Campers, cyclists and field workers spend days away from a mains socket. They need to charge two phones in daylight, or fill a portable power station. We want a folding solar panel that one hand carries like a slim case. It opens in seconds and is laid on the ground, leaned on a pack or hung from a branch or tent. It must stay shut by itself when carried, and a passing shower must not damage it.

We make outdoor goods: we sew, laminate and mould. Our sewing needles can pass thin, soft plastic but no hard sheet, and our moulds open along one straight line, without side slides. We plan 20,000 a year.

| Need | Target or limit |
|---|---|
| Power from the solar cells, full sun (1000 W/m²), cells at 25 °C | at least 36 W |
| Power station outlet | 5.5 x 2.1 mm barrel, centre positive; 12 to 30 V |
| Phone outlets, both in use | one USB-A and one USB-C, 5 V, 2 A each |
| USB-C plug bodies to accept | up to 12.35 x 6.5 mm |
| Folded size over everything | at most 410 x 320 x 40 mm |
| Mass | at most 1.3 kg |
| Air temperature in use | -15 to +55 °C |
| Pull on the handle, or on one hanging point | 45 N |
| Opening for the hand | at least 115 x 28 mm |
| Cord through each hanging point | 8 mm |
| Factory cost | at most 60 USD |

The designer's answer:

**How much silicon, and in how many leaves**

Power and folded size pull against each other, so I start there. Flexible thin-film cells give roughly 120 W/m², so 36 W would need 0.30 m². Back-contact silicon gives far more, and with both contacts behind I can do all the soldering from one side. A third of a cell, 125 x 41.5 mm, gives 0.55 V and 2.02 A, or 1.11 W.

Two leaves would be simplest. At the folded limit, a 75 mm flap for the hand and 10 mm margins leave about 325 x 300 mm. That takes two columns of seven thirds, so 28 in all and 31 W. Two more squeezed in crosswise on each leaf bring 35.5 W, still short. Three leaves with two columns of six hold 36 thirds: 36 x 1.11 = 40 W. A fourth leaf would only add a fold and its wires.

The thirds also settle the voltage. Twelve whole cells in series would give 12 x 0.55 = 6.6 V at 6 A, useless for a power station. Thirty-six thirds give 19.8 V at 2.02 A. Open circuit is about 23.4 V, and at some 0.078 V per kelvin it reaches 26.9 V at -20 °C, under the 30 V limit.

**A panel that is stiff for the cells and soft for the needle**

The cells are 0.15 mm thick and need flat support. Glass is out: 2 mm over three windows of 260 x 269 mm weighs 3 x 260 x 269 x 2 x 0.0025 = 1,050 g. I use a 1 mm glass-epoxy circuit board, about 130 g a panel. It is the stiffener, the white ground between the cells and the wiring, all in one piece, which helps the cost. The common 1.6 mm board would add 0.23 kg and bring the 1.07 kg product to the limit.

On the board go 0.4 mm of clear EVA, the cells, another 0.4 mm of EVA and a 0.2 mm front film, 2.0 mm in all. For the film, the 60 USD decides: a fluoropolymer would last longer outdoors, but UV-stabilised PET costs much less.

The needle cannot pass the board, so the films run on past it as a soft skirt, 7.5 mm at the ends and 6.5 mm at the long sides. The seams run there, 2 mm outside the board. One film outline serves all three panels either way round, so one steel-rule die cuts it.

Links blanked from 0.1 mm tinned copper join the cells. At 5 mm wide they carry the 2.12 A short-circuit current at 2.12 / 0.5 = 4.2 A/mm². Terminal ribbons of the same section pass through slots in the board and are soldered behind it.

**Folds that must wrap different stacks**

The far panel folds onto the middle one, then both fold onto the handle panel. A bound panel is 4 mm thick, so the outer fold wraps 8 mm and the inner one 12 mm. Equal gaps of 10 mm would be too short for the inner fold. I leave 10 mm and 23 mm between the laminates.

Cloth is the hinge. A rigid hinge would need hard edges to screw to, just where I have made them soft. The covers are 0.5 mm coated polyester, die-cut for each panel. The strips across the folds are half as thick, so that their turned-under hems lie level with the binding.

Two wires cross each fold, one for the series string and one for the return. At 0.25 mm² they run at 8.5 A/mm². They lie along the fold, so folding twists a long length instead of kinking a short one. Each end is soldered to an ear on the board, where the insulated wire first passes down through a relief hole. Polyurethane potting covers the joint.

For closing, a buckle would be one more thing to find in the dark. Six magnets, 40 x 5 x 2 mm, fit within the panels' thickness. They lie lengthwise because the slack inner fold lets the stack slide up to 20 mm.

**Where the outlets go**

A box on the flap beside the handle would lengthen the folded panel by 62.5 mm, to 434 mm. I put it behind the handle panel and pay in thickness instead. Its height adds up as floor 2, posts 6, board 1.6, room for the barrel socket 12.4 and roof 2: 24 mm. The sockets point down when the panel hangs.

The box is moulded in flame-retardant PC-ABS. It parts at the top face of the regulator board, so every socket opening is a notch open to the joint and the mould needs no slide. Foam tape, 1 mm thick, holds it to the panel's board through a window in the cloth. The cloth is only 0.5 mm thick, so the tape takes all the pressure.

**Carrying and hanging**

The handle is two ASA mouldings, for sunlight, screwed together through the flap. I size it for 50 N. The outer bar is 14 mm wide over a 130 mm slot. Counting only the two 2 mm faces, the stress is (50 x 130 / 4) / (2 x 2 x 14² / 6) = 12 MPa, against a yield of about 40 MPa. A 2 mm polypropylene insert stiffens the flap. Whether our needles pass it where the facings are sewn on has to be tried; if not, it must be thinner there. At an eyelet the same load bears on it with 50 / (10 x 2) = 2.5 MPa, and, if it pulls sideways, shears the 3.6 mm left beside the hole at 50 / (2 x 3.6 x 2) = 3.5 MPa. One 5 mm handle boss alone would give 50 / (5 x 2) = 5 MPa. Polypropylene yields at about 30 MPa, in heat at roughly half.

Cells, magnets, brass eyelets, 2.2 x 9.5 mm thread-forming screws, wire and potting are bought.

**Order of assembly**

Each string of six cells is taped and soldered face down, then laid on its board, and its ribbons are soldered behind. Every panel is tested before lamination, while a joint can still be reached. The three laminates are spaced in a jig, wired and potted. Back cloths, magnets, insert and front cloths follow, then hinge strips, bindings and the flap's facings. Eyelets and handle come next. The box goes on last: tape, base, leads, regulator board, cover.

**Check against the brief**

- *Power, 36 W:* to be tested. The cells' figures give 40 W, but if those are for bare cells the film may take 5 to 10%, which could use up the margin.
- *Power station outlet, 12 to 30 V:* met by calculation with all panels lit, from about 14 V with cells at 85 °C to 26.9 V open in the cold. Missed with one panel shaded in heat: its bypass diode leaves about 12.8 V at 25 °C and the outlet's blocking diode takes some 0.5 V more, so cells only 10 K warmer bring the outlet under 12 V, and a station may then stop. Before release the regulator board needs a step-up converter that keeps the barrel socket above 12 V with one panel shaded in heat. It adds cost and some heat in the box, and must be tried with stations that hunt for the panel's best voltage themselves.
- *Phone outlets:* missed at the top of the temperature range. I expect USB-A to pause above about 50 °C of air with both ports at full load. Below that, to be tested. Before release USB-A needs a converter with less loss, probably a dearer one; its temperature has to be worked out, then tested in the closed box in 55 °C air with both ports at full load and the panel it is taped to at 85 °C, as in full sun. The model still lacks both this converter and the step-up converter for the barrel socket. It shows the regulator board bare, and no bypass diodes.
- *USB-C plug body:* met; the recess is 13.2 x 7.2 mm for a body of 12.35 x 6.5 mm.
- *Folded size:* met at 371 x 290 x 36 mm, within 410 x 320 x 40 mm. The panels are only 12 mm of that; the box is the lump.
- *Mass:* met, 1.07 kg against 1.3 kg.
- *Temperature, -15 to +55 °C:* to be tested, apart from the USB-A pause.
- *Pull, 45 N:* met by calculation in handle and insert. The sewn flap is to be tested.
- *Hand opening:* met, 130 x 32 mm at its narrowest, where 115 x 28 mm is asked.
- *Cord:* met; the eyelet bore is 9 mm, the cord 8 mm.
- *Opening in seconds, on ground, pack or branch:* to be tried; there are two folds and no catch.
- *Staying shut:* to be tested. I estimate 8 N at the free edge with the stack slid 20 mm, against about 3 N of panel weight.
- *Shower:* to be tested. Cells and joints are sealed, but seams and sockets are not watertight, so the regulator board needs a protective coat, which isn't in the model yet.
- *Cost:* not costed, so 60 USD isn't shown; all parts, both new converters included, must be priced at 20,000 a year. PET film, boards that double as stiffeners, shared dies and moulds without slides serve it.

I accept some weak spots. The cloth bulges about 0.5 mm a side over the potted ears. Short copper necks at the wire joints run at an estimated 10 to 20 A/mm², though they should warm by only about 1 K. One I don't accept untested: a single covered cell can still be driven backward by its neighbours and turn up to 11 x 0.55 x 2.02 = 12 W into heat, over twice what full sun puts on it. That could burn a hand or blister the film, so before release each string of six needs its own bypass diode, which cuts the heat to 5 x 0.55 x 2.02 = 5.6 W, and a panel must pass a hot-spot test. A wholly shaded panel then costs some 0.4 V more, which the step-up converter must also make up.

design.py (build123d, millimetres) builds the pieces and their assembly, and ends with product, the parts list, where each made piece names the folder of its shop programs. Its other words: bodies: what moves as one, the first standing still; joins: how the copies of a body hold; joints: a tree, each at 0 in the pose drawn; after: joints that move first; holds_by: the pair that keeps a setting, or hand, or load; cables: drawn only; order: each copy with the way it comes from, and how far; show: about six seconds of the product at work; stands: false if it is held, hung or bolted down; set: formed after fitting; flexes: a piece that bends as the hinge; slings: cloth or cord fast to two bodies; in_place: wound, tied or threaded where it sits; yearly: how many are made in a year; spec: the ratings, loads, sizes and flows of such a product.

FILE: design.py
"""Folding 40 W solar charger: three laminates in a cloth cover, with a handle and an output box."""
from math import radians, tan

from build123d import *


# Laid out flat: x from the far end, y across, z from the laminates' backs toward the sun
LENGTH, WIDTH = 950, 290
PANEL_X = (145, 430, 728)  # far, middle and handle panel
PANEL_PITCH = [b - a for a, b in zip(PANEL_X, PANEL_X[1:])]  # across the outer and the inner fold
FOLD_X = [x + pitch / 2 for x, pitch in zip(PANEL_X, PANEL_PITCH)]
SEAM_X = 875

# Back-contact cells, split in three: 36 thirds in series give 19.8 V at 2.02 A
CELL_L, CELL_W, CELL_GAP, INGOT_D = 125, 41.5, 2, 166
CELL_T, PAD_X = 0.15, 58.5  # one rear solder pad at each short end, the plus pad toward the cell's own +x
ROWS, ROW_PITCH, COLUMN_X = 6, CELL_W + CELL_GAP, (CELL_L + CELL_GAP) / 2
ROW_Y = [(row - (ROWS - 1) / 2) * ROW_PITCH for row in range(ROWS)]
WINDOW_L, WINDOW_W, LAST_WINDOW_END = 260, 269, 855

# Laminate: the board is as large as the window, and the films run on past it as a soft skirt for the seams
LAMINATE_L, LAMINATE_W, LAMINATE_R, BOARD_R, NOTCH_R = 275, 282, 4, 1, 0.8
BACKING_T, EVA_T, FILM_T = 1, 0.4, 0.2
CELL_Z = BACKING_T + EVA_T
LAMINATE_T = CELL_Z + EVA_T + FILM_T

# Links and terminal ribbons of tinned foil, and the tape between them and the cells
CELL_TAPE_W, CELL_TAPE_T, PAD_W = 17, 0.05, 7
FOIL_T, FOIL_W, FOIL_R, LINK_BOW, LINK_R = 0.1, 5, 0.2, 8.5, 1
RIBBON_X, RIBBON_Y, RIBBON_LAP = COLUMN_X - PAD_X, 90, 6  # where a ribbon passes through the board, and its lap behind
RIBBON_L, RIBBON_DROP = ROW_Y[-1] + FOIL_W / 2 - RIBBON_Y, CELL_Z - CELL_TAPE_T
PASS_L, PASS_W, EVA_PASS_L, EVA_PASS_W = 7, 1, 7, 3

# Each board has an ear toward a fold, with a row of holes for the wires; one ear has the bypass diode in front
EAR_SIDES = [(1,), (-1, 1), (-1,)]
EAR_Y, EAR_W, EAR_NOTCH_L, EAR_NOTCH_W = 60, 26, 6.5, 22
LAND_X, LAND_PITCH, RELIEF_D, RELIEF_STEP, DIODE_Y = 134.3, 8, 1.5, 2.8, 5
WIRE_HOLES = [(0, -RELIEF_STEP), (-LAND_PITCH, RELIEF_STEP - LAND_PITCH)]  # series wire and return: plated hole, relief hole
COVER_FRONT, COVER_BACK, COVER_LIP = 1.5, 0.9, 1  # potting on an ear's faces and past its edge
WIRE_D, WIRE_BEND = 1.3, 8  # fold wires: 0.25 mm2 of 0.05 strands, insulated in polyurethane, to which the potting bonds
LEAD_D, LEAD_PITCH = 1.6, 4.6  # output leads: 0.5 mm2

# Magnets in the long edges keep the stack shut: north toward the sun, in the middle panel south
MAGNET_L, MAGNET_W, MAGNET_PLAY = 40, 5, 1
MAGNET_X, MAGNET_Y = 50, LAMINATE_W / 2  # lengthwise, so that they still pull when the slack inner fold lets the stack slide 20 mm

# Cover: the cloths are pieced at the folds, and each long binding is spliced on the middle panel
CLOTH_T, CLOTH_R = 0.5, 0.5
MID_Z = LAMINATE_T / 2
EDGE_R = MID_Z + 2 * CLOTH_T  # half the bound edge
CLOTH_W = WIDTH - 2 * EDGE_R
BINDING_L, BINDING_W, BINDING_OVERHANG = SEAM_X / 2, (WIDTH - WINDOW_W) / 2, 2
END_BINDING_W = PANEL_X[0] - WINDOW_L / 2 - BINDING_OVERHANG
STRIP_W = [pitch - WINDOW_L for pitch in PANEL_PITCH]
STRIP_T, HEM_GAP = CLOTH_T / 2, 0.05  # the strips are 300 denier, so that their hems lie level with the bindings
CREASE_X, CREASE_HALF, CREASE_ANGLE, CREASE_R = ([0], [-6, 6]), 1.5, 16, 1.5  # shallow, so that the hems can be trimmed
FLAP_R, TURN_R = 10, 0.9
TURN_IN, FLAP_PLAY = 6, 0.4  # the facings' and hinge strips' seam allowance, and the room round the insert
INSERT_START = PANEL_X[2] + LAMINATE_L / 2 + FLAP_PLAY

# Eyelets
EYELET_X, EYELET_PITCH, EYELET_D, EYELET_BORE, EYELET_DOME = 934, 260, 17, 9, 1.4
EYELET_T, EYELET_ROLL_D, EYELET_HOLE = 0.4, 13, 10

# Mouldings' insides and their 2.2 x 9.5 thread-forming screws
WALL, DRAFT, PIN_DRAFT, RIB_T, ROOT_R, POCKET_R = 2, 1, 0.6, 1.2, 0.4, 0.8
SCREW_D, SCREW_L, SCREW_HEAD_D, SCREW_HEAD_H, SCREW_TIP_D, SCREW_TIP_L = 2.2, 9.5, 4.2, 1.8, 0.4, 1.8
PILOT_D, CLEAR_D, BOSS_D, WELL_BOSS_D, BOSS_FLOOR = 1.65, 2.7, 5, 7.4, 1.5

# Handle, about its own middle on the flap's middle plane
HANDLE_X, HANDLE_L, HANDLE_W, HANDLE_H, HANDLE_EDGE_R = 916, 226, 49, 9, 1.5
GRIP_X, GRIP_L, GRIP_ROOT_L, GRIP_BLEND_R = 30, 126, 154, 25
SLOT_L, WELL_D = 130, 4.8
SLOT_W = 32
END_SCREW_Y, SIDE_SCREW_X, SIDE_SCREW_Y, GRIP_SCREW_X = 105, (-17.5, 19), 66.5, 23
INNER_SCREW_X = -(HANDLE_W + SLOT_W) / 4
FREE_SCREWS = [(0, -END_SCREW_Y), (0, END_SCREW_Y)] + [(x, y) for x in SIDE_SCREW_X for y in (-SIDE_SCREW_Y, SIDE_SCREW_Y)]
HANDLE_SCREWS = FREE_SCREWS + [(INNER_SCREW_X, 0), (GRIP_SCREW_X, 0)]
CLAMP_Z = EDGE_R - 0.2  # the rims squeeze the facings
SLEEVE_Z, SPIGOT_Z, SPIGOT_PLAY, HANDLE_SEAT_Z = CLAMP_Z - 0.2, CLAMP_Z + 1, 0.3, 5
HANDLE_RIB_Y = (-88, -SIDE_SCREW_Y, -44, -22, 0, 22, 44, SIDE_SCREW_Y, 88)

# Output box, with z outward from its underside and its sockets toward -y
BOX_X, BOX_L, BOX_W, BOX_H, BOX_R, BOX_EDGE_R, BOX_WALL = 815, 90, 62.5, 24, 6, 3, 2.4
TAPE_L, TAPE_W, TAPE_T, TAPE_PLAY, PILOT_Z = 76, 48, 1, 2, 1
PCB_L, PCB_W, PCB_R, PCB_T, PCB_Z = 84, 57, 4, 1.6, 8
JOINT_Z, LIP_H, LIP_T, LIP_PLAY = PCB_Z + PCB_T, 1.5, 1, 0.2
BOX_SEAT_Z, POST_PITCH_X, POST_PITCH_Y = JOINT_Z + 1.7, 73, 45
BOX_SCREWS = [(i * POST_PITCH_X / 2, j * POST_PITCH_Y / 2) for i in (-1, 1) for j in (-1, 1)]
LEAD_WINDOW_L, LEAD_WINDOW_W, LEAD_LAND_X, LEAD_LAND_Y, LEAD_PCB_Y = 18, 12, 20, 6, 24
SHUT_OFF, ROOF_R = 3, 0.7  # draft of the cover's walls and socket notches, and the blend under its roof

# Socket openings (x, width, height, corner radius), each with room over its part for solder and scatter
PORT_ROOM = 1
PORTS = {"USB-A": (-21, 15.4, 7.1 + PORT_ROOM, 0.5),  # USB type A receptacle, mouth 12.5 x 5.1
         "lamp": (-6.5, 3.8, 3.6 + PORT_ROOM, 1.7),  # 3 mm LED
         "USB-C": (5.5, 9.8, 3.3 + PORT_ROOM, 0.8),  # USB type C receptacle, mouth 8.34 x 2.56
         "DC": (23, 9.8, 11.1 + PORT_ROOM, 0.5)}  # 5.5 x 2.1 barrel socket
PLUG_W, PLUG_H, PLUG_DROP, PLUG_DEPTH = 13.2, 5.2, 2, 1.5  # recess over and under the joint for a USB type C overmould, 12.35 x 6.5

UP = (Align.CENTER, Align.CENTER, Align.MIN)


def sheet(plan, thickness):
    with BuildPart() as cut:
        extrude(plan, thickness, dir=(0, 0, 1))
    return cut.part


def block(length, width, thickness):
    with BuildPart() as piece:
        Box(length, width, thickness, align=UP)
    return piece.part


def edges_at(builder, z):
    return builder.edges().filter_by(Plane.XY).filter_by_position(Axis.Z, z - 0.01, z + 0.01)


def drafted(places, z, diameter, height, angle=DRAFT):
    """Bosses, or the pins that core holes: the diameter holds at z and grows over the height, up or down."""
    small, large = diameter / 2, diameter / 2 + abs(height) * tan(radians(angle))
    with BuildPart() as pins:
        with Locations([(x, y, z) for x, y in places]):
            Cone(small, large, abs(height), align=UP, rotation=(0 if height > 0 else 180, 0, 0))
    return pins.part


# ---------------------------------------------------------------- laminate
def make_middle_cell():
    return block(CELL_L, CELL_W, CELL_T)


def outer_cell(side):
    """A split cell gives two outer thirds that are mirror images: looking toward plus, the cut corners lie left or right."""
    with BuildPart() as cell:
        with BuildSketch():
            Rectangle(CELL_L, CELL_W)
            with Locations((0, side * (CELL_W - CELL_L) / 2)):
                Circle(INGOT_D / 2, mode=Mode.INTERSECT)
        extrude(amount=CELL_T)
    return cell.part


def make_left_outer_cell():
    return outer_cell(1)


def make_right_outer_cell():
    return outer_cell(-1)


def make_cell_tape():
    """Along one end of a column's cells: it keeps their spacing, keeps the foils off their fingers, and hides the links."""
    with BuildPart() as tape:
        with BuildSketch():
            with Locations(((CELL_L - CELL_TAPE_W) / 2, 0)):
                RectangleRounded(CELL_TAPE_W, ROWS * ROW_PITCH - CELL_GAP, NOTCH_R)
            with Locations([(PAD_X + PAD_W / 2, y) for y in ROW_Y]):
                RectangleRounded(2 * PAD_W, PAD_W, NOTCH_R, mode=Mode.SUBTRACT)
        extrude(amount=CELL_TAPE_T)
    return tape.part


def make_cell_link():
    """Its tips lie on the end pads of two neighbouring cells; the bow gives when the panel bends."""
    with BuildPart() as link:
        with BuildSketch() as plan:
            with Locations((FOIL_W / 2, 0)):
                Rectangle(LINK_BOW + FOIL_W, ROW_PITCH + FOIL_W, align=(Align.MAX, Align.CENTER))
                Rectangle(LINK_BOW, ROW_PITCH - FOIL_W, align=(Align.MAX, Align.CENTER), mode=Mode.SUBTRACT)
            fillet(plan.vertices(), LINK_R)
        extrude(amount=FOIL_T)
    return link.part


def ribbon_shape(*points):
    """A ribbon that starts on its cell's pad and runs along +x to the points."""
    with BuildPart() as ribbon:
        with BuildSketch(Plane.XZ):
            with BuildLine():
                FilletPolyline((-RIBBON_L, 0), *points, radius=FOIL_R + FOIL_T / 2)
            trace(line_width=FOIL_T)
        extrude(amount=FOIL_W / 2, both=True)
    return ribbon.part


def make_terminal_ribbon():
    """Only its tip is on the cell. It runs free in the encapsulant, through the board, and is folded onto a land behind."""
    return ribbon_shape((0, 0), (0, -RIBBON_DROP), (RIBBON_LAP, -RIBBON_DROP))


def make_magnet():
    return block(MAGNET_L, MAGNET_W, LAMINATE_T)


def make_joint_cover():
    """Potting, cast round an ear in a clamp-on mould: it buries the diode and the solder joints, and grips the wires' insulation."""
    # Drawn sunk into the front cloth and the rear hem; really they bulge 0.5 over it
    with BuildPart() as cover:
        with BuildSketch(Plane.XY.offset(-COVER_BACK)):
            with Locations(((COVER_LIP - EAR_NOTCH_L) / 2, 0)):
                RectangleRounded(EAR_NOTCH_L + COVER_LIP, EAR_NOTCH_W, NOTCH_R)
        extrude(amount=COVER_BACK + BACKING_T + COVER_FRONT)
        Box(EAR_NOTCH_L, EAR_W, BACKING_T, align=(Align.MAX, Align.CENTER, Align.MIN), mode=Mode.SUBTRACT)
    return cover.part


def ear_notches(sides=(-1, 1), x=0):
    """Room for the joint covers of the panel at x."""
    with BuildSketch() as notches:
        with Locations([(x + side * LAMINATE_L / 2, side * EAR_Y) for side in sides]):
            RectangleRounded(2 * EAR_NOTCH_L, EAR_NOTCH_W, NOTCH_R)
    return notches.sketch


def film_outline():
    """Notched for the magnets and the joint covers, alike at both ends so that it fits either way round."""
    with BuildSketch() as plan:
        RectangleRounded(LAMINATE_L, LAMINATE_W, LAMINATE_R)
        with GridLocations(2 * MAGNET_X, 2 * MAGNET_Y, 2, 2):
            RectangleRounded(MAGNET_L + 2 * MAGNET_PLAY, MAGNET_W, NOTCH_R, mode=Mode.SUBTRACT)
        add(ear_notches(), mode=Mode.SUBTRACT)
    return plan.sketch


def panel_board(sides):
    """A laminate's stiffener; its rear copper bridges the columns and carries the return. The ears tell the three apart."""
    with BuildPart() as board:
        with BuildSketch() as plan:
            Rectangle(WINDOW_L, WINDOW_W)
            with Locations([(side * WINDOW_L / 2, side * EAR_Y) for side in sides]):
                Rectangle(LAMINATE_L - WINDOW_L, EAR_W)
            fillet(plan.vertices(), BOARD_R)
            with Locations([(side * LAND_X, side * EAR_Y + relief) for side in sides for _, relief in WIRE_HOLES]):
                Circle(RELIEF_D / 2, mode=Mode.SUBTRACT)
            with GridLocations(2 * RIBBON_X, 2 * RIBBON_Y, 2, 2):
                SlotOverall(PASS_L, PASS_W, mode=Mode.SUBTRACT)
        extrude(amount=BACKING_T)
    return board.part


def make_end_board():
    return panel_board(EAR_SIDES[0])


def make_backing_board():
    return panel_board(EAR_SIDES[1])


def make_output_board():
    return panel_board(EAR_SIDES[2])


def make_rear_encapsulant():
    """The links sink into it in the laminator; the terminal ribbons pass through."""
    with BuildPart() as layer:
        with BuildSketch():
            add(film_outline())
            with GridLocations(2 * RIBBON_X, 2 * RIBBON_Y, 2, 2):
                RectangleRounded(EVA_PASS_L, EVA_PASS_W, NOTCH_R, mode=Mode.SUBTRACT)
        extrude(amount=EVA_T)
    return layer.part


def make_front_encapsulant():
    """The cells sink into it in the laminator."""
    return sheet(film_outline(), EVA_T)


def make_front_film():
    return sheet(film_outline(), FILM_T)


# ---------------------------------------------------------------- cover
def make_panel_front():
    with BuildPart() as cloth:
        with BuildSketch():
            RectangleRounded(LAMINATE_L, CLOTH_W, CLOTH_R)
            RectangleRounded(WINDOW_L, WINDOW_W, CLOTH_R, mode=Mode.SUBTRACT)
        extrude(amount=CLOTH_T)
    return cloth.part


def make_panel_back():
    with BuildPart() as cloth:
        with BuildSketch():
            RectangleRounded(LAMINATE_L, CLOTH_W, CLOTH_R)
            add(ear_notches(), mode=Mode.SUBTRACT)
        extrude(amount=CLOTH_T)
    return cloth.part


def flap_outline(start, inset):
    with BuildSketch() as plan:
        with Locations((start, 0)):
            Rectangle(LENGTH - inset - start, WIDTH - 2 * inset, align=(Align.MIN, Align.CENTER))
        fillet(plan.vertices().group_by(Axis.X)[-1], FLAP_R - inset)
    return plan.sketch


def flap_openings():
    """The hand slot, notched for the two bosses beside it, and holes for the other bosses and the eyelets."""
    hole = BOSS_D + 2 * FLAP_PLAY
    with BuildSketch() as openings:
        with Locations((HANDLE_X, 0)):
            SlotOverall(SLOT_L + 2 * (WALL + FLAP_PLAY), SLOT_W + 2 * (WALL + FLAP_PLAY), rotation=90)
            with Locations(((INNER_SCREW_X + GRIP_SCREW_X) / 2, 0)):
                SlotCenterToCenter(GRIP_SCREW_X - INNER_SCREW_X, hole)
            with Locations(FREE_SCREWS):
                Circle(hole / 2)
        with Locations((EYELET_X, 0)), GridLocations(0, EYELET_PITCH, 1, 2):
            Circle(EYELET_HOLE / 2)
    return openings.sketch


def flap_layer(start):
    with BuildSketch() as plan:
        add(flap_outline(start, EDGE_R))
        add(flap_openings(), mode=Mode.SUBTRACT)
    return plan.sketch


def make_flap_front():
    """Frames the handle panel and runs on over the flap."""
    start = PANEL_X[2] - WINDOW_L / 2
    with BuildPart() as cloth:
        with BuildSketch():
            add(flap_layer(PANEL_X[2] - LAMINATE_L / 2))
            with Locations(((start + LAST_WINDOW_END) / 2, 0)):
                RectangleRounded(LAST_WINDOW_END - start, WINDOW_W, CLOTH_R, mode=Mode.SUBTRACT)
        extrude(amount=CLOTH_T)
    return cloth.part


def make_flap_back():
    with BuildPart() as cloth:
        with BuildSketch():
            add(flap_layer(PANEL_X[2] - LAMINATE_L / 2))
            add(ear_notches(EAR_SIDES[2], PANEL_X[2]), mode=Mode.SUBTRACT)
            with Locations((BOX_X, 0)):  # window for the box's tape
                RectangleRounded(TAPE_W + 2 * TAPE_PLAY, TAPE_L + 2 * TAPE_PLAY, BOX_R, mode=Mode.SUBTRACT)
        extrude(amount=CLOTH_T)
    return cloth.part


def make_flap_insert():
    """It starts at the laminate's edge and ends short of the facings' seam; at the grip screw it is open to the edge."""
    with BuildPart() as insert:
        with BuildSketch():
            add(flap_outline(INSERT_START, TURN_IN + FLAP_PLAY))
            add(flap_openings(), mode=Mode.SUBTRACT)
            with Locations((HANDLE_X + GRIP_SCREW_X, 0)):
                Rectangle(LENGTH - HANDLE_X, BOSS_D + 2 * FLAP_PLAY, mode=Mode.SUBTRACT)
        extrude(amount=LAMINATE_T)
    return insert.part


def facing_pad(inset):
    with BuildPart() as pad:
        extrude(Plane.XY.offset(inset) * flap_outline(SEAM_X - FLAP_R, inset), EDGE_R - 2 * inset, dir=(0, 0, 1))
        fillet(pad.edges().filter_by(Plane.XY), TURN_R - inset)
    return pad.part


def make_flap_facing():
    """The two are sewn face to face round the edge and turned right side out, so their seam allowances lie inside."""
    with BuildPart() as facing:
        add(facing_pad(0))
        add(facing_pad(CLOTH_T), mode=Mode.SUBTRACT)
        extrude(flap_outline(SEAM_X - FLAP_R, TURN_IN), CLOTH_T, dir=(0, 0, 1), mode=Mode.SUBTRACT)
        split(bisect_by=Plane.YZ.offset(SEAM_X))
        extrude(flap_openings(), EDGE_R, dir=(0, 0, 1), mode=Mode.SUBTRACT)
    return facing.part


def hinge_strip(fold):
    """Sewn over two neighbouring panels through its turned-under edges, and creased into the gap between them."""
    depth, edge, drop = CREASE_HALF * tan(radians(CREASE_ANGLE)), STRIP_W[fold] / 2 - STRIP_T - HEM_GAP / 2, STRIP_T + HEM_GAP
    creases = [p for x in CREASE_X[fold] for p in ((x - CREASE_HALF, 0), (x, -depth), (x + CREASE_HALF, 0))]
    with BuildPart() as strip:
        with BuildSketch(Plane.XZ.shift_origin((0, 0, STRIP_T / 2))):
            with BuildLine():
                FilletPolyline((-edge, 0), *creases, (edge, 0), radius=CREASE_R)
                for way in (-1, 1):
                    ThreePointArc((way * edge, 0), (way * (edge + drop / 2), -drop / 2), (way * edge, -drop))
                    Line((way * edge, -drop), (way * (edge - TURN_IN), -drop))
            trace(line_width=STRIP_T)
        extrude(amount=WINDOW_W)
    return strip.part


def make_narrow_hinge():
    return hinge_strip(0)


def make_wide_hinge():
    return hinge_strip(1)


def binding(length, width):
    """Tape along +x, folded about that axis, with its legs toward +y."""
    with BuildPart() as tape:
        with BuildSketch(Plane.YZ):
            with Locations((width, 0)):
                SlotCenterToCenter(2 * width, 2 * EDGE_R)
                SlotCenterToCenter(2 * width, 2 * (EDGE_R - CLOTH_T), mode=Mode.SUBTRACT)
            Rectangle(2 * (width - EDGE_R), 4 * EDGE_R, mode=Mode.INTERSECT)
        extrude(amount=length)
    return tape.part


def make_long_binding():
    return binding(BINDING_L, BINDING_W)


def make_end_binding():
    return binding(WINDOW_W, END_BINDING_W)


def make_eyelet():
    """As set: domed flange in front, barrel rolled over the washer behind."""
    bore, barrel, flange, roll = EYELET_BORE / 2, EYELET_BORE / 2 + EYELET_T, EYELET_D / 2, EYELET_ROLL_D / 2
    back, crown = -EDGE_R - EYELET_T, (bore + flange) / 2
    with BuildPart() as eyelet:
        with BuildSketch(Plane.XZ) as section:
            with BuildLine():
                ThreePointArc((bore, EDGE_R), (crown, EDGE_R + EYELET_DOME), (flange, EDGE_R))
                Line((flange, EDGE_R), (flange - EYELET_T, EDGE_R))
                ThreePointArc((flange - EYELET_T, EDGE_R), (crown, EDGE_R + EYELET_DOME - EYELET_T), (barrel, EDGE_R))
                Polyline((barrel, EDGE_R), (barrel, back), (roll, back), (roll, back - EYELET_T), (bore, back - EYELET_T), (bore, EDGE_R))
            make_face()
            fillet(section.vertices().group_by(Axis.Y)[0].sort_by(Axis.X)[0], 2 * EYELET_T)
        revolve(axis=Axis.Z)
    return eyelet.part


def make_eyelet_washer():
    with BuildPart() as washer:
        Cylinder(EYELET_D / 2, EYELET_T, align=UP)
        Hole(EYELET_HOLE / 2)
    return washer.part


# ---------------------------------------------------------------- handle
def handle_outline(inset=0):
    side, straight = HANDLE_W / 2, (HANDLE_L - HANDLE_W) / 2
    with BuildSketch() as plan:
        with BuildLine():
            FilletPolyline((side, -straight), (side, -GRIP_ROOT_L / 2), (GRIP_X, -GRIP_L / 2), (GRIP_X, GRIP_L / 2),
                           (side, GRIP_ROOT_L / 2), (side, straight), radius=GRIP_BLEND_R)
            ThreePointArc((side, straight), (0, HANDLE_L / 2), (-side, straight))
            Line((-side, straight), (-side, -straight))
            ThreePointArc((-side, -straight), (0, -HANDLE_L / 2), (side, -straight))
        make_face()
        if inset:
            offset(amount=-inset)
    return plan.sketch

def handle_shell(boss_d):
    """The ribbed shell of either half, open toward the flap; the inner bar is solid round its screw."""
    rim = Plane.XY.offset(CLAMP_Z)
    with BuildPart() as shell:
        with BuildSketch(rim):
            add(handle_outline())
            SlotOverall(SLOT_L, SLOT_W, rotation=90, mode=Mode.SUBTRACT)
        extrude(amount=HANDLE_H - CLAMP_Z)
        draft(shell.faces().filter_by(Plane.XY, reverse=True), rim, DRAFT)
        fillet(shell.edges().group_by(Axis.Z)[-1], HANDLE_EDGE_R)
        with BuildSketch(rim):
            add(handle_outline(WALL))
            SlotOverall(SLOT_L + 2 * WALL, SLOT_W + 2 * WALL, rotation=90, mode=Mode.SUBTRACT)
            Rectangle(RIB_T, HANDLE_L, mode=Mode.SUBTRACT)
            with Locations([(0, y) for y in HANDLE_RIB_Y]):
                Rectangle(2 * GRIP_X, RIB_T, mode=Mode.SUBTRACT)
            Rectangle(HANDLE_W / 2, boss_d + RIB_T / 2, align=(Align.MAX, Align.CENTER), mode=Mode.SUBTRACT)
            offset(amount=-POCKET_R)
            offset(amount=POCKET_R)
        extrude(amount=HANDLE_H - WALL - CLAMP_Z, taper=DRAFT, mode=Mode.SUBTRACT)
        fillet(edges_at(shell, HANDLE_H - WALL), ROOT_R)
    return shell.part


def make_handle_front():
    with BuildPart() as half:
        add(handle_shell(WELL_BOSS_D))
        add(drafted(HANDLE_SCREWS, CLAMP_Z, WELL_BOSS_D, HANDLE_H - WALL - CLAMP_Z))
        add(drafted(HANDLE_SCREWS, SPIGOT_Z, BOSS_D + 2 * SPIGOT_PLAY, CLAMP_Z - SPIGOT_Z), mode=Mode.SUBTRACT)
        add(drafted(HANDLE_SCREWS, HANDLE_SEAT_Z, WELL_D, HANDLE_H - HANDLE_SEAT_Z), mode=Mode.SUBTRACT)
        with Locations(HANDLE_SCREWS):
            Hole(CLEAR_D / 2)
    return half.part


def make_handle_back():
    """Its sleeve lines the hand slot, and its bosses pass through the flap into the front half."""
    rim = Plane.XY.offset(-CLAMP_Z)
    with BuildPart() as half:
        add(handle_shell(BOSS_D))
        mirror(about=Plane.XY, mode=Mode.REPLACE)
        with BuildSketch(rim):
            SlotOverall(SLOT_L + 2 * WALL, SLOT_W + 2 * WALL, rotation=90)
            with Locations((INNER_SCREW_X / 2, 0)):
                SlotCenterToCenter(-INNER_SCREW_X, BOSS_D + FLAP_PLAY)
        extrude(amount=CLAMP_Z + SLEEVE_Z, taper=DRAFT)
        with BuildSketch(rim):
            SlotOverall(SLOT_L, SLOT_W, rotation=90)
        extrude(amount=CLAMP_Z + SLEEVE_Z, taper=-DRAFT, mode=Mode.SUBTRACT)
        add(drafted(HANDLE_SCREWS, SPIGOT_Z, BOSS_D, WALL - HANDLE_H - SPIGOT_Z, PIN_DRAFT))
        add(drafted(HANDLE_SCREWS, BOSS_FLOOR - HANDLE_H, PILOT_D, SPIGOT_Z + HANDLE_H - BOSS_FLOOR, PIN_DRAFT), mode=Mode.SUBTRACT)
    return half.part


def make_screw():
    with BuildPart() as screw:
        Cylinder(SCREW_HEAD_D / 2, SCREW_HEAD_H, align=UP)
        fillet(screw.edges().sort_by(Axis.Z)[-1], SCREW_HEAD_H / 2)
        with Locations((0, 0, SCREW_HEAD_H)):
            for turn in (0, 90):
                Box(SCREW_D, SCREW_D / 4, SCREW_HEAD_H, rotation=(0, 0, turn), mode=Mode.SUBTRACT)
        with Locations((0, 0, -SCREW_L)):
            Cone(SCREW_TIP_D / 2, SCREW_D / 2, SCREW_TIP_L, align=UP)
        with Locations((0, 0, SCREW_TIP_L - SCREW_L)):
            Cylinder(SCREW_D / 2, SCREW_L - SCREW_TIP_L, align=UP)
    return screw.part


# ---------------------------------------------------------------- output box
def box_outline(inset=0):
    with BuildSketch() as plan:
        RectangleRounded(BOX_L - 2 * inset, BOX_W - 2 * inset, BOX_R - inset)
    return plan.sketch


def lead_window():
    with BuildSketch() as window:
        with Locations((LEAD_LAND_X, LEAD_LAND_Y)):
            SlotOverall(LEAD_WINDOW_L, LEAD_WINDOW_W)
    return window.sketch


def make_box_tape():
    """Acrylic foam tape, twice as thick as the cloth round it so that the box is pressed onto the tape alone."""
    with BuildPart() as tape:
        with BuildSketch():
            RectangleRounded(TAPE_L, TAPE_W, BOX_R)
            add(lead_window(), mode=Mode.SUBTRACT)
        extrude(amount=TAPE_T)
    return tape.part


def make_lead_seal():
    """Poured into the window: it seals the leads' joints and takes their pull."""
    return sheet(lead_window(), TAPE_T + WALL)


def make_box_base():
    """It is taped to the output board, and its rim covers the back cloth's cut edge."""
    rim, (port_x, port_w, *_) = Plane.XY.offset(JOINT_Z), PORTS["USB-C"]
    with BuildPart() as base:
        extrude(rim * box_outline(), -JOINT_Z, taper=DRAFT)
        extrude(rim * box_outline(BOX_WALL), WALL - JOINT_Z, taper=DRAFT, mode=Mode.SUBTRACT)
        add(drafted(BOX_SCREWS, PCB_Z, BOSS_D, WALL - PCB_Z))
        fillet(edges_at(base, WALL), POCKET_R)
        add(drafted(BOX_SCREWS, PILOT_Z, PILOT_D, PCB_Z - PILOT_Z, PIN_DRAFT), mode=Mode.SUBTRACT)
        extrude(rim * box_outline(BOX_WALL - LIP_T - LIP_PLAY), -LIP_H, mode=Mode.SUBTRACT)
        with Locations((port_x, -BOX_W / 2, JOINT_Z - LIP_H)):  # relief for the plug, and a sill behind it under the socket
            Box(PLUG_W + 1, 2 * BOX_WALL, LIP_H, align=UP, mode=Mode.SUBTRACT)
            with Locations((0, (PLUG_DEPTH + BOX_WALL) / 2)):
                Box(port_w - LIP_PLAY, BOX_WALL - PLUG_DEPTH, LIP_H, align=UP)
        with Locations((port_x, -BOX_W / 2, JOINT_Z - PLUG_DROP)):  # the recess's floor, as far under the socket as its roof is over it
            Box(PLUG_W + 1, 2 * PLUG_DEPTH, PLUG_DROP, align=UP, mode=Mode.SUBTRACT)
        extrude(lead_window(), WALL, mode=Mode.SUBTRACT)
    return base.part


def notch(x, width, height, radius):
    """An opening in the cover's front wall, open toward the joint."""
    with BuildSketch(Plane.XZ.shift_origin((x, 0, JOINT_Z - LIP_H)).offset(BOX_W / 2)) as opening:
        spread = 2 * (height + LIP_H) * tan(radians(SHUT_OFF))
        Trapezoid(width + spread, height + LIP_H, 90 - SHUT_OFF, align=(Align.CENTER, Align.MIN))
        fillet(opening.vertices().group_by(Axis.Y)[-1], radius)
    return opening.sketch


def port_openings():
    with BuildPart() as openings:
        for port in PORTS.values():
            extrude(notch(*port), 2 * WALL, dir=(0, 1, 0))
        extrude(notch(PORTS["USB-C"][0], PLUG_W, PLUG_H, POCKET_R), PLUG_DEPTH, dir=(0, 1, 0))
    return openings.part


def make_box_cover():
    """Its rim shuts on the base's, and its four wells hold the regulator board on the posts."""
    rim, roof = Plane.XY.offset(JOINT_Z), BOX_H - WALL
    with BuildPart() as cover:
        extrude(rim * box_outline(), BOX_H - JOINT_Z, taper=SHUT_OFF)
        fillet(cover.edges().group_by(Axis.Z)[-1], BOX_EDGE_R)
        extrude(rim * box_outline(BOX_WALL - LIP_T), -LIP_H)
        extrude(rim * box_outline(BOX_WALL), -LIP_H, mode=Mode.SUBTRACT)
        extrude(rim * box_outline(BOX_WALL), roof - JOINT_Z, taper=SHUT_OFF, mode=Mode.SUBTRACT)
        add(drafted(BOX_SCREWS, JOINT_Z, WELL_BOSS_D, roof - JOINT_Z))
        fillet(edges_at(cover, roof), ROOF_R)
        add(drafted(BOX_SCREWS, BOX_SEAT_Z, WELL_D, BOX_H - BOX_SEAT_Z), mode=Mode.SUBTRACT)
        with Locations(BOX_SCREWS):
            Hole(CLEAR_D / 2)
        add(port_openings(), mode=Mode.SUBTRACT)
    return cover.part


def make_regulator_board():
    with BuildPart() as board:
        with BuildSketch():
            RectangleRounded(PCB_L, PCB_W, PCB_R)
            with Locations(BOX_SCREWS):
                Circle(CLEAR_D / 2, mode=Mode.SUBTRACT)
        extrude(amount=PCB_T)
    return board.part


# ---------------------------------------------------------------- assembly
FLAT = Pos(0, 0, WIDTH / 2) * Rot(90, 0, 0)
PANELS = [FLAT * Pos(x, 0) for x in PANEL_X]
# The two columns of a panel are alike, one turned half round. Every second row is turned, so the current winds to and fro
COLUMNS = [panel * Rot(0, 0, turn) * Pos(COLUMN_X, 0, CELL_Z) for panel in PANELS for turn in (180, 0)]
ROW = [Pos(0, y) * Rot(0, 0, 180 * row) for row, y in enumerate(ROW_Y)]
LINKS = [Pos(0, y + ROW_PITCH / 2, -FOIL_T) * Rot(0, 0, 180 * row) * Pos(PAD_X, 0) for row, y in enumerate(ROW_Y[:-1])]  # at the row's plus
TERMINALS = [Pos(-PAD_X, way * RIBBON_Y, -FOIL_T / 2) * Rot(0, 0, -90 * way) for way in (-1, 1)]  # the column's minus and plus
EARS = [(p, side) for p, sides in enumerate(EAR_SIDES) for side in sides]
FLAP = FLAT * Pos(0, 0, MID_Z)
SIDES = [FLAP, FLAP * Rot(180, 0, 0)]
HANDLE = FLAP * Pos(HANDLE_X, 0)
EYELETS = [FLAP * Pos(EYELET_X, y) for y in (-EYELET_PITCH / 2, EYELET_PITCH / 2)]
BOX = FLAT * Pos(BOX_X, 0, -TAPE_T) * Rot(180, 0, 0) * Rot(0, 0, -90)  # its sockets face down when the charger hangs

if __name__ == "__main__":
    rear_eva, front_eva, film = make_rear_encapsulant(), make_front_encapsulant(), make_front_film()
    left_cell, middle_cell, right_cell = make_left_outer_cell(), make_middle_cell(), make_right_outer_cell()
    tape, link, terminal, cover, magnet = make_cell_tape(), make_cell_link(), make_terminal_ribbon(), make_joint_cover(), make_magnet()
    panel_front, panel_back, narrow_hinge, wide_hinge = make_panel_front(), make_panel_back(), make_narrow_hinge(), make_wide_hinge()
    long_binding, facing = make_long_binding(), make_flap_facing()
    eyelet, washer, screw = make_eyelet(), make_eyelet_washer(), make_screw()
    assembly = Compound(children=[
        PANELS[0] * make_end_board(),  # End board-1
        PANELS[1] * make_backing_board(),  # Backing board-1
        PANELS[2] * make_output_board(),  # Output board-1
        *[panel * Pos(0, 0, BACKING_T) * rear_eva for panel in PANELS],  # Rear encapsulant
        *[column * Pos(0, 0, -CELL_TAPE_T) * place * terminal for column in COLUMNS for place in TERMINALS],  # Terminal ribbon
        *[column * Pos(0, 0, -CELL_TAPE_T) * place * link for column in COLUMNS for place in LINKS],  # Cell link
        *[column * Pos(0, 0, -CELL_TAPE_T) * Rot(0, 0, turn) * tape for column in COLUMNS for turn in (0, 180)],  # Cell tape
        *[column * ROW[row] * right_cell for column in COLUMNS for row in (0, 5)],  # Right outer cell
        *[column * ROW[row] * middle_cell for column in COLUMNS for row in (1, 4)],  # Middle cell
        *[column * ROW[row] * left_cell for column in COLUMNS for row in (2, 3)],  # Left outer cell
        *[panel * Pos(0, 0, CELL_Z) * front_eva for panel in PANELS],  # Front encapsulant
        *[panel * Pos(0, 0, LAMINATE_T - FILM_T) * film for panel in PANELS],  # Front film
        *[panel * Pos(way * MAGNET_X, y) * magnet for panel, way in zip(PANELS, (1, -1, 1)) for y in (-MAGNET_Y, MAGNET_Y)],  # Magnet
        *[PANELS[p] * Rot(0, 0, 90 - 90 * side) * Pos(LAMINATE_L / 2, EAR_Y) * cover for p, side in EARS],  # Joint cover
        *[panel * Pos(0, 0, LAMINATE_T) * panel_front for panel in PANELS[:2]],  # Panel front
        *[panel * Pos(0, 0, -CLOTH_T) * panel_back for panel in PANELS[:2]],  # Panel back
        FLAT * Pos(0, 0, LAMINATE_T) * make_flap_front(),  # Flap front-1
        FLAT * Pos(0, 0, -CLOTH_T) * make_flap_back(),  # Flap back-1
        FLAT * make_flap_insert(),  # Flap insert-1
        *[side * Pos(FOLD_X[0], WINDOW_W / 2, EDGE_R - STRIP_T) * narrow_hinge for side in SIDES],  # Narrow hinge
        *[side * Pos(FOLD_X[1], WINDOW_W / 2, EDGE_R - STRIP_T) * wide_hinge for side in SIDES],  # Wide hinge
        *[side * Pos(x, -CLOTH_W / 2) * long_binding for x in (0, BINDING_L) for side in SIDES],  # Long binding
        FLAP * Pos(BINDING_OVERHANG + EDGE_R, WINDOW_W / 2) * Rot(0, 0, -90) * make_end_binding(),  # End binding-1
        *[side * facing for side in SIDES],  # Flap facing
        *[place * eyelet for place in EYELETS],  # Eyelet
        *[place * Pos(0, 0, -EDGE_R - EYELET_T) * washer for place in EYELETS],  # Eyelet washer
        HANDLE * make_handle_front(),  # Handle front-1
        HANDLE * make_handle_back(),  # Handle back-1
        *[HANDLE * Pos(x, y, HANDLE_SEAT_Z) * screw for x, y in HANDLE_SCREWS],  # Handle screw
        BOX * Pos(0, 0, -TAPE_T) * make_box_tape(),  # Box tape-1
        BOX * make_box_base(),  # Box base-1
        BOX * Pos(0, 0, -TAPE_T) * make_lead_seal(),  # Lead seal-1
        BOX * Pos(0, 0, PCB_Z) * make_regulator_board(),  # Regulator board-1
        BOX * make_box_cover(),  # Box cover-1
        *[BOX * Pos(x, y, BOX_SEAT_Z) * screw for x, y in BOX_SCREWS],  # Box screw
    ])


# ---------------------------------------------------------------- product
def at(place, x, y, z):
    return [round(v, 2) for v in (place * Pos(x, y, z)).position]


def copies(name, count, group=0):
    return [f"{name}-{group * count + n + 1}" for n in range(count)]


def laminate(p, board):
    """The copies, joins and lay-up of panel p. Every joint is soldered with tin-silver and tested before it is laminated."""
    rear, front, top = (f"{name}-{p + 1}" for name in ("Rear encapsulant", "Front encapsulant", "Front film"))
    terminals, links, tapes = copies("Terminal ribbon", 4, p), copies("Cell link", 10, p), copies("Cell tape", 4, p)
    right, middle, left = (copies(name, 4, p) for name in ("Right outer cell", "Middle cell", "Left outer cell"))
    cells = [cell for n in (0, 2) for cell in (right[n], middle[n], left[n], left[n + 1], middle[n + 1], right[n + 1])]
    joins = [[rear, other, "glue"] for other in [board, front] + links + cells] + [[front, other, "glue"] for other in [top] + cells]
    joins += [[ribbon, board, "solder"] for ribbon in terminals]
    strings = []
    for side in (0, 1):  # only the board joins the two columns, so each is taped, soldered and laid up as a string of its own
        column, string = cells[ROWS * side:ROWS * (side + 1)], 2 * p + side
        ends, bows, strips = copies("Terminal ribbon", 2, string), copies("Cell link", ROWS - 1, string), copies("Cell tape", 2, string)
        joins += [[link, cell, "solder"] for n, link in enumerate(bows) for cell in column[n:n + 2]]
        joins += [[tape, cell, "glue"] for tape in strips for cell in column]
        joins += [[ends[0], column[0], "solder"], [ends[1], column[-1], "solder"]]
        strings += [{"group": f"string {string + 1}", "steps": [{"put": column}, {"put": strips, **BACK}, {"put": bows + ends, **BACK}]}]
    layers = [rear] + ["@" + string["group"] for string in strings] + [front, top]
    lay_up = {"group": f"laminate {p + 1}", "steps": [{"put": [board]}] + [{"put": [layer], **FRONT} for layer in layers]}
    covers = [f"Joint cover-{n}" for n, (panel, _) in enumerate(EARS, 1) if panel == p]
    joins += [[name, board, "glue"] for name in covers]
    return {"copies": [board, rear, front, top] + cells + tapes + links + terminals + covers, "joins": joins, "groups": strings + [lay_up]}


def fold_wire(fold, land, relief, finish):
    """From ear to ear, lying slack along the fold, so that folding twists its length and doesn't kink it.

    At each ear it goes down through a relief hole, and its stripped end comes up again through a plated one.
    """
    ends = []
    for p, side in ((fold, 1), (fold + 1, -1)):
        y, lane = side * EAR_Y + relief, FOLD_X[fold] + (WIRE_D if land == 0 else -WIRE_D)
        ends += [[BODIES[p], at(PANELS[p], side * LAND_X, side * EAR_Y + land, BACKING_T / 2), [0, side, 0]],
                 [BODIES[p], at(PANELS[p], side * LAND_X, y, BACKING_T / 2), [0, -side, 0]],
                 [BODIES[p], at(PANELS[p], side * (LAMINATE_L / 2 + COVER_LIP), y, BACKING_T + WIRE_D / 2), [1, 0, 0]],
                 [BODIES[p], at(FLAT, lane, y - side * WIRE_BEND, MID_Z), [0, 0, -1]]][::side]
    return {"d": WIRE_D, "finish": finish, "through": ends}


FRONT, BACK = {"from": [0, -1, 0], "travel": 30}, {"from": [0, 1, 0], "travel": 30}
BODIES = ["far panel", "middle panel", "handle panel"]
BOARDS = ["End board-1", "Backing board-1", "Output board-1"]
LAMINATES = [laminate(p, board) for p, board in enumerate(BOARDS)]
FRONTS, BACKS = copies("Panel front", 2) + ["Flap front-1"], copies("Panel back", 2) + ["Flap back-1"]
STRIPS = [copies("Narrow hinge", 2), copies("Wide hinge", 2)]
BINDINGS = [copies("Long binding", 2, fold) for fold in (0, 1)]
FOLDS = [STRIPS[fold] + BINDINGS[fold] for fold in (0, 1)]  # the cloth that crosses a fold
MAGNETS = [copies("Magnet", 2, p) for p in range(3)]

CLOTH = {"material": "fabric", "finish": "#14161e fabric"}
TINNED = {"material": "copper", "finish": "tin"}
EVA = {"material": "rubber EPDM", "finish": "clear"}  # order clear EVA encapsulant film; the shop's list has none
CELL = {"material": "silicon", "finish": "#08122a plastic", "grams": 1.8}  # the colour is a nitride coat
THIRD = "125 x 41.5, end pads, plus marked, 0.55 V 2.02 A"
BACKING = {"material": "FR4", "finish": "white plastic"}  # the colour is solder mask, as on the regulator board
GRIP = {"material": "ASA", "finish": "#2c3542 plastic"}
POTTING = {"material": "polyurethane rubber", "finish": "black rubber"}
CASE = {"material": "PC-ABS V0", "finish": "black plastic"}
SCREW = {"bought": "TAPPING 2.2x9.5", "finish": "blackened stainless steel"}

product = {
    "name": "Folding 40 W solar charger",
    "yearly": 20000,
    "pieces": {
        "End board": {"folder": "end_board", **BACKING},
        "Backing board": {"folder": "backing_board", **BACKING},
        "Output board": {"folder": "output_board", **BACKING},
        "Rear encapsulant": {"folder": "rear_encapsulant", **EVA},
        "Front encapsulant": {"folder": "front_encapsulant", **EVA},
        "Front film": {"folder": "front_film", "material": "PET", "finish": "clear"},
        "Left outer cell": {"bought": f"back-contact solar cell, left outer third {THIRD}", **CELL},
        "Middle cell": {"bought": f"back-contact solar cell, middle third {THIRD}", **CELL},
        "Right outer cell": {"bought": f"back-contact solar cell, right outer third {THIRD}", **CELL},
        "Cell tape": {"folder": "cell_tape", "material": "PET", "finish": "white plastic"},
        "Cell link": {"folder": "cell_link", **TINNED},
        "Terminal ribbon": {"folder": "terminal_ribbon", "set": True, **TINNED},
        "Magnet": {"bought": "neodymium block magnet 40 x 5 x 2, N42H", "finish": "nickel", "grams": 3},
        "Joint cover": {"bought": "polyurethane potting compound, 0.4 ml", **POTTING, "grams": 0.5},
        "Panel front": {"folder": "panel_front", **CLOTH},
        "Panel back": {"folder": "panel_back", **CLOTH},
        "Flap front": {"folder": "flap_front", **CLOTH},
        "Flap back": {"folder": "flap_back", **CLOTH},
        "Narrow hinge": {"folder": "narrow_hinge", **CLOTH},
        "Wide hinge": {"folder": "wide_hinge", **CLOTH},
        "Long binding": {"folder": "long_binding", **CLOTH},
        "End binding": {"folder": "end_binding", **CLOTH},
        "Flap facing": {"folder": "flap_facing", **CLOTH},
        "Flap insert": {"folder": "flap_insert", "material": "PP", "finish": "black plastic"},
        "Eyelet": {"bought": "nickel-plated brass eyelet 9 x 17", "material": "brass C260", "finish": "nickel", "set": True},
        "Eyelet washer": {"bought": "nickel-plated brass eyelet washer 10 x 17", "material": "brass C260", "finish": "nickel"},
        "Handle front": {"folder": "handle_front", **GRIP},
        "Handle back": {"folder": "handle_back", **GRIP},
        "Handle screw": SCREW,
        "Box tape": {"folder": "box_tape", "material": "foam", "finish": "grey foam"},  # double-sided acrylic foam
        "Box base": {"folder": "box_base", **CASE},
        "Lead seal": {"bought": "polyurethane potting compound, 0.6 ml", **POTTING, "grams": 0.7},
        "Box cover": {"folder": "box_cover", **CASE},
        "Regulator board": {"folder": "regulator_board", "material": "FR4", "finish": "green plastic"},
        "Box screw": SCREW,
    },
    "bodies": {
        "handle panel": LAMINATES[2]["copies"] + MAGNETS[2] + [FRONTS[2], BACKS[2]],
        "middle panel": LAMINATES[1]["copies"] + MAGNETS[1] + [FRONTS[1], BACKS[1]] + FOLDS[0] + FOLDS[1],
        "far panel": LAMINATES[0]["copies"] + MAGNETS[0] + [FRONTS[0], BACKS[0], "End binding-1"],
    },

    "joins": [
        *[join for panel in LAMINATES for join in panel["joins"]],
        # The back cloths are ironed onto the boards with hot-melt film, which seals the ribbons' joints
        *[[cloth, other, "glue"] for cloth, board, magnets in zip(BACKS, BOARDS, MAGNETS) for other in [board] + magnets],
        # Each seam runs 2 mm outside a board, through the skirt, all cloths and the hems: inside the magnets, and tacked off at the ears
        *[[cloth, top, "sew"] for cloth, top in zip(FRONTS, copies("Front film", 3))],
        *[[tape, cloth, "sew"] for fold in (0, 1) for side, cloths in enumerate((FRONTS, BACKS))
          for tape in [STRIPS[fold][side]] + BINDINGS[fold] for cloth in cloths[fold:fold + 2]],
        *[[cloths[0], "End binding-1", "sew"] for cloths in (FRONTS, BACKS)],
        *[[cloths[2], other, "sew"] for n, cloths in enumerate((FRONTS, BACKS), 1) for other in ("Flap insert-1", f"Flap facing-{n}")],
        ["Flap facing-1", "Flap facing-2", "sew"],
        *[[f"Eyelet-{n}", f"Eyelet washer-{n}", "stake"] for n in (1, 2)],
        ["Box tape-1", BOARDS[2], "glue"], ["Box tape-1", "Box base-1", "glue"], ["Lead seal-1", BOARDS[2], "glue"],
    ],
    # The far panel folds onto the middle one, then both onto the handle panel, until the bound edges meet.
    # Cloth has no fixed axis, so each fold really goes backward too until the backs or the box meet
    # Either fold moves alone, and only the inner one's last degree waits for the outer one
    # The hand holds a fold at any angle, but when shut the magnets hold it
    "joints": [
        {"name": "inner fold", "type": "hinge", "on": "handle panel", "moves": "middle panel", "at": at(FLAP, FOLD_X[1], 0, 2 * EDGE_R),
         "axis": [0, 0, 1], "range": [-125, 180], "after": {"outer fold": 180}, "holds_by": "hand", "flexes": "Wide hinge-1"},
        {"name": "outer fold", "type": "hinge", "on": "middle panel", "moves": "far panel", "at": at(FLAP, FOLD_X[0], 0, EDGE_R),
         "axis": [0, 0, 1], "range": [-105, 180], "holds_by": "hand", "flexes": "Narrow hinge-1"},
    ],
    "slings": [[name, BODIES[fold + 1], BODIES[fold]] for fold in (0, 1) for name in FOLDS[fold]],
    "cables": [
        *[fold_wire(fold, *holes, finish) for fold in (0, 1) for holes, finish in zip(WIRE_HOLES, ("red rubber", "black rubber"))],
        *[{"d": LEAD_D, "finish": finish, "through": [
            ["handle panel", at(BOX, LEAD_LAND_X + x, LEAD_LAND_Y, -TAPE_T), [0, 1, 0]],
            ["handle panel", at(BOX, LEAD_LAND_X + x, LEAD_LAND_Y + LEAD_WINDOW_W / 2, WALL + LEAD_D), [1, 0, 0]],
            ["handle panel", at(BOX, x, LEAD_PCB_Y - LEAD_PITCH, WALL + LEAD_D), [1, 0, 0]],
            ["handle panel", at(BOX, x, LEAD_PCB_Y, PCB_Z), [0, 1, 0]]]}
          for x, finish in ((LEAD_PITCH / 2, "red rubber"), (-LEAD_PITCH / 2, "black rubber"))]],
    "order": [
        *[group for panel in LAMINATES for group in panel["groups"]],
        {"group": "facings", "steps": [{"put": ["Flap facing-2"]}, {"put": ["Flap facing-1"], **FRONT}]},
        {"put": ["@laminate 3"]}, {"put": ["@laminate 2"], **FRONT}, {"put": ["@laminate 1"], **FRONT},
        {"put": copies("Joint cover", len(EARS)), "in_place": "poured"},
        {"put": BACKS, **BACK}, {"put": ["Flap insert-1"] + copies("Magnet", 6), **FRONT}, {"put": FRONTS, **FRONT},
        *[{"put": list(strips), **side} for strips, side in zip(zip(*STRIPS), (FRONT, BACK))],
        {"put": ["End binding-1"], "from": [-1, 0, 0], "travel": 20},
        *[{"put": [tape], "from": [0, 0, way], "travel": 20} for pair in BINDINGS for tape, way in zip(pair, (-1, 1))],
        {"put": ["@facings"], "from": [1, 0, 0], "travel": 80},
        {"put": copies("Eyelet washer", 2), **BACK}, {"put": copies("Eyelet", 2), **FRONT},
        {"put": ["Handle back-1"], **BACK}, {"put": ["Handle front-1"], **FRONT}, {"put": copies("Handle screw", 8), **FRONT},
        {"put": ["Box tape-1"], **BACK}, {"put": ["Box base-1"], **BACK}, {"put": ["Lead seal-1"], "in_place": "poured"},
        {"put": ["Regulator board-1"], **BACK}, {"put": ["Box cover-1"], **BACK},
        {"put": copies("Box screw", 4), **BACK},
    ],
    "show": [
        {"move": {"outer fold": 180}, "seconds": 1.3}, {"move": {"inner fold": 180}, "seconds": 1.3},
        {"move": {"inner fold": 0}, "seconds": 1.3}, {"move": {"outer fold": 0}, "seconds": 1.3},
        {"light": True, "seconds": 1},
    ],
    "stands": False,
    "spec": {"size": [LENGTH, None, WIDTH], "grams": 1070, "volts": 19.8, "watts": 40, "use": "outdoor", "celsius": [-20, 65], "ambient": 65,
             "loads": [{"on": "Handle back-1", "newtons": 50, "way": [1, 0, 0], "at": at(HANDLE, SLOT_W / 2, 0, 0)},
                       {"on": "Eyelet-2", "newtons": 50, "way": [1, 0, 0]}]},
}
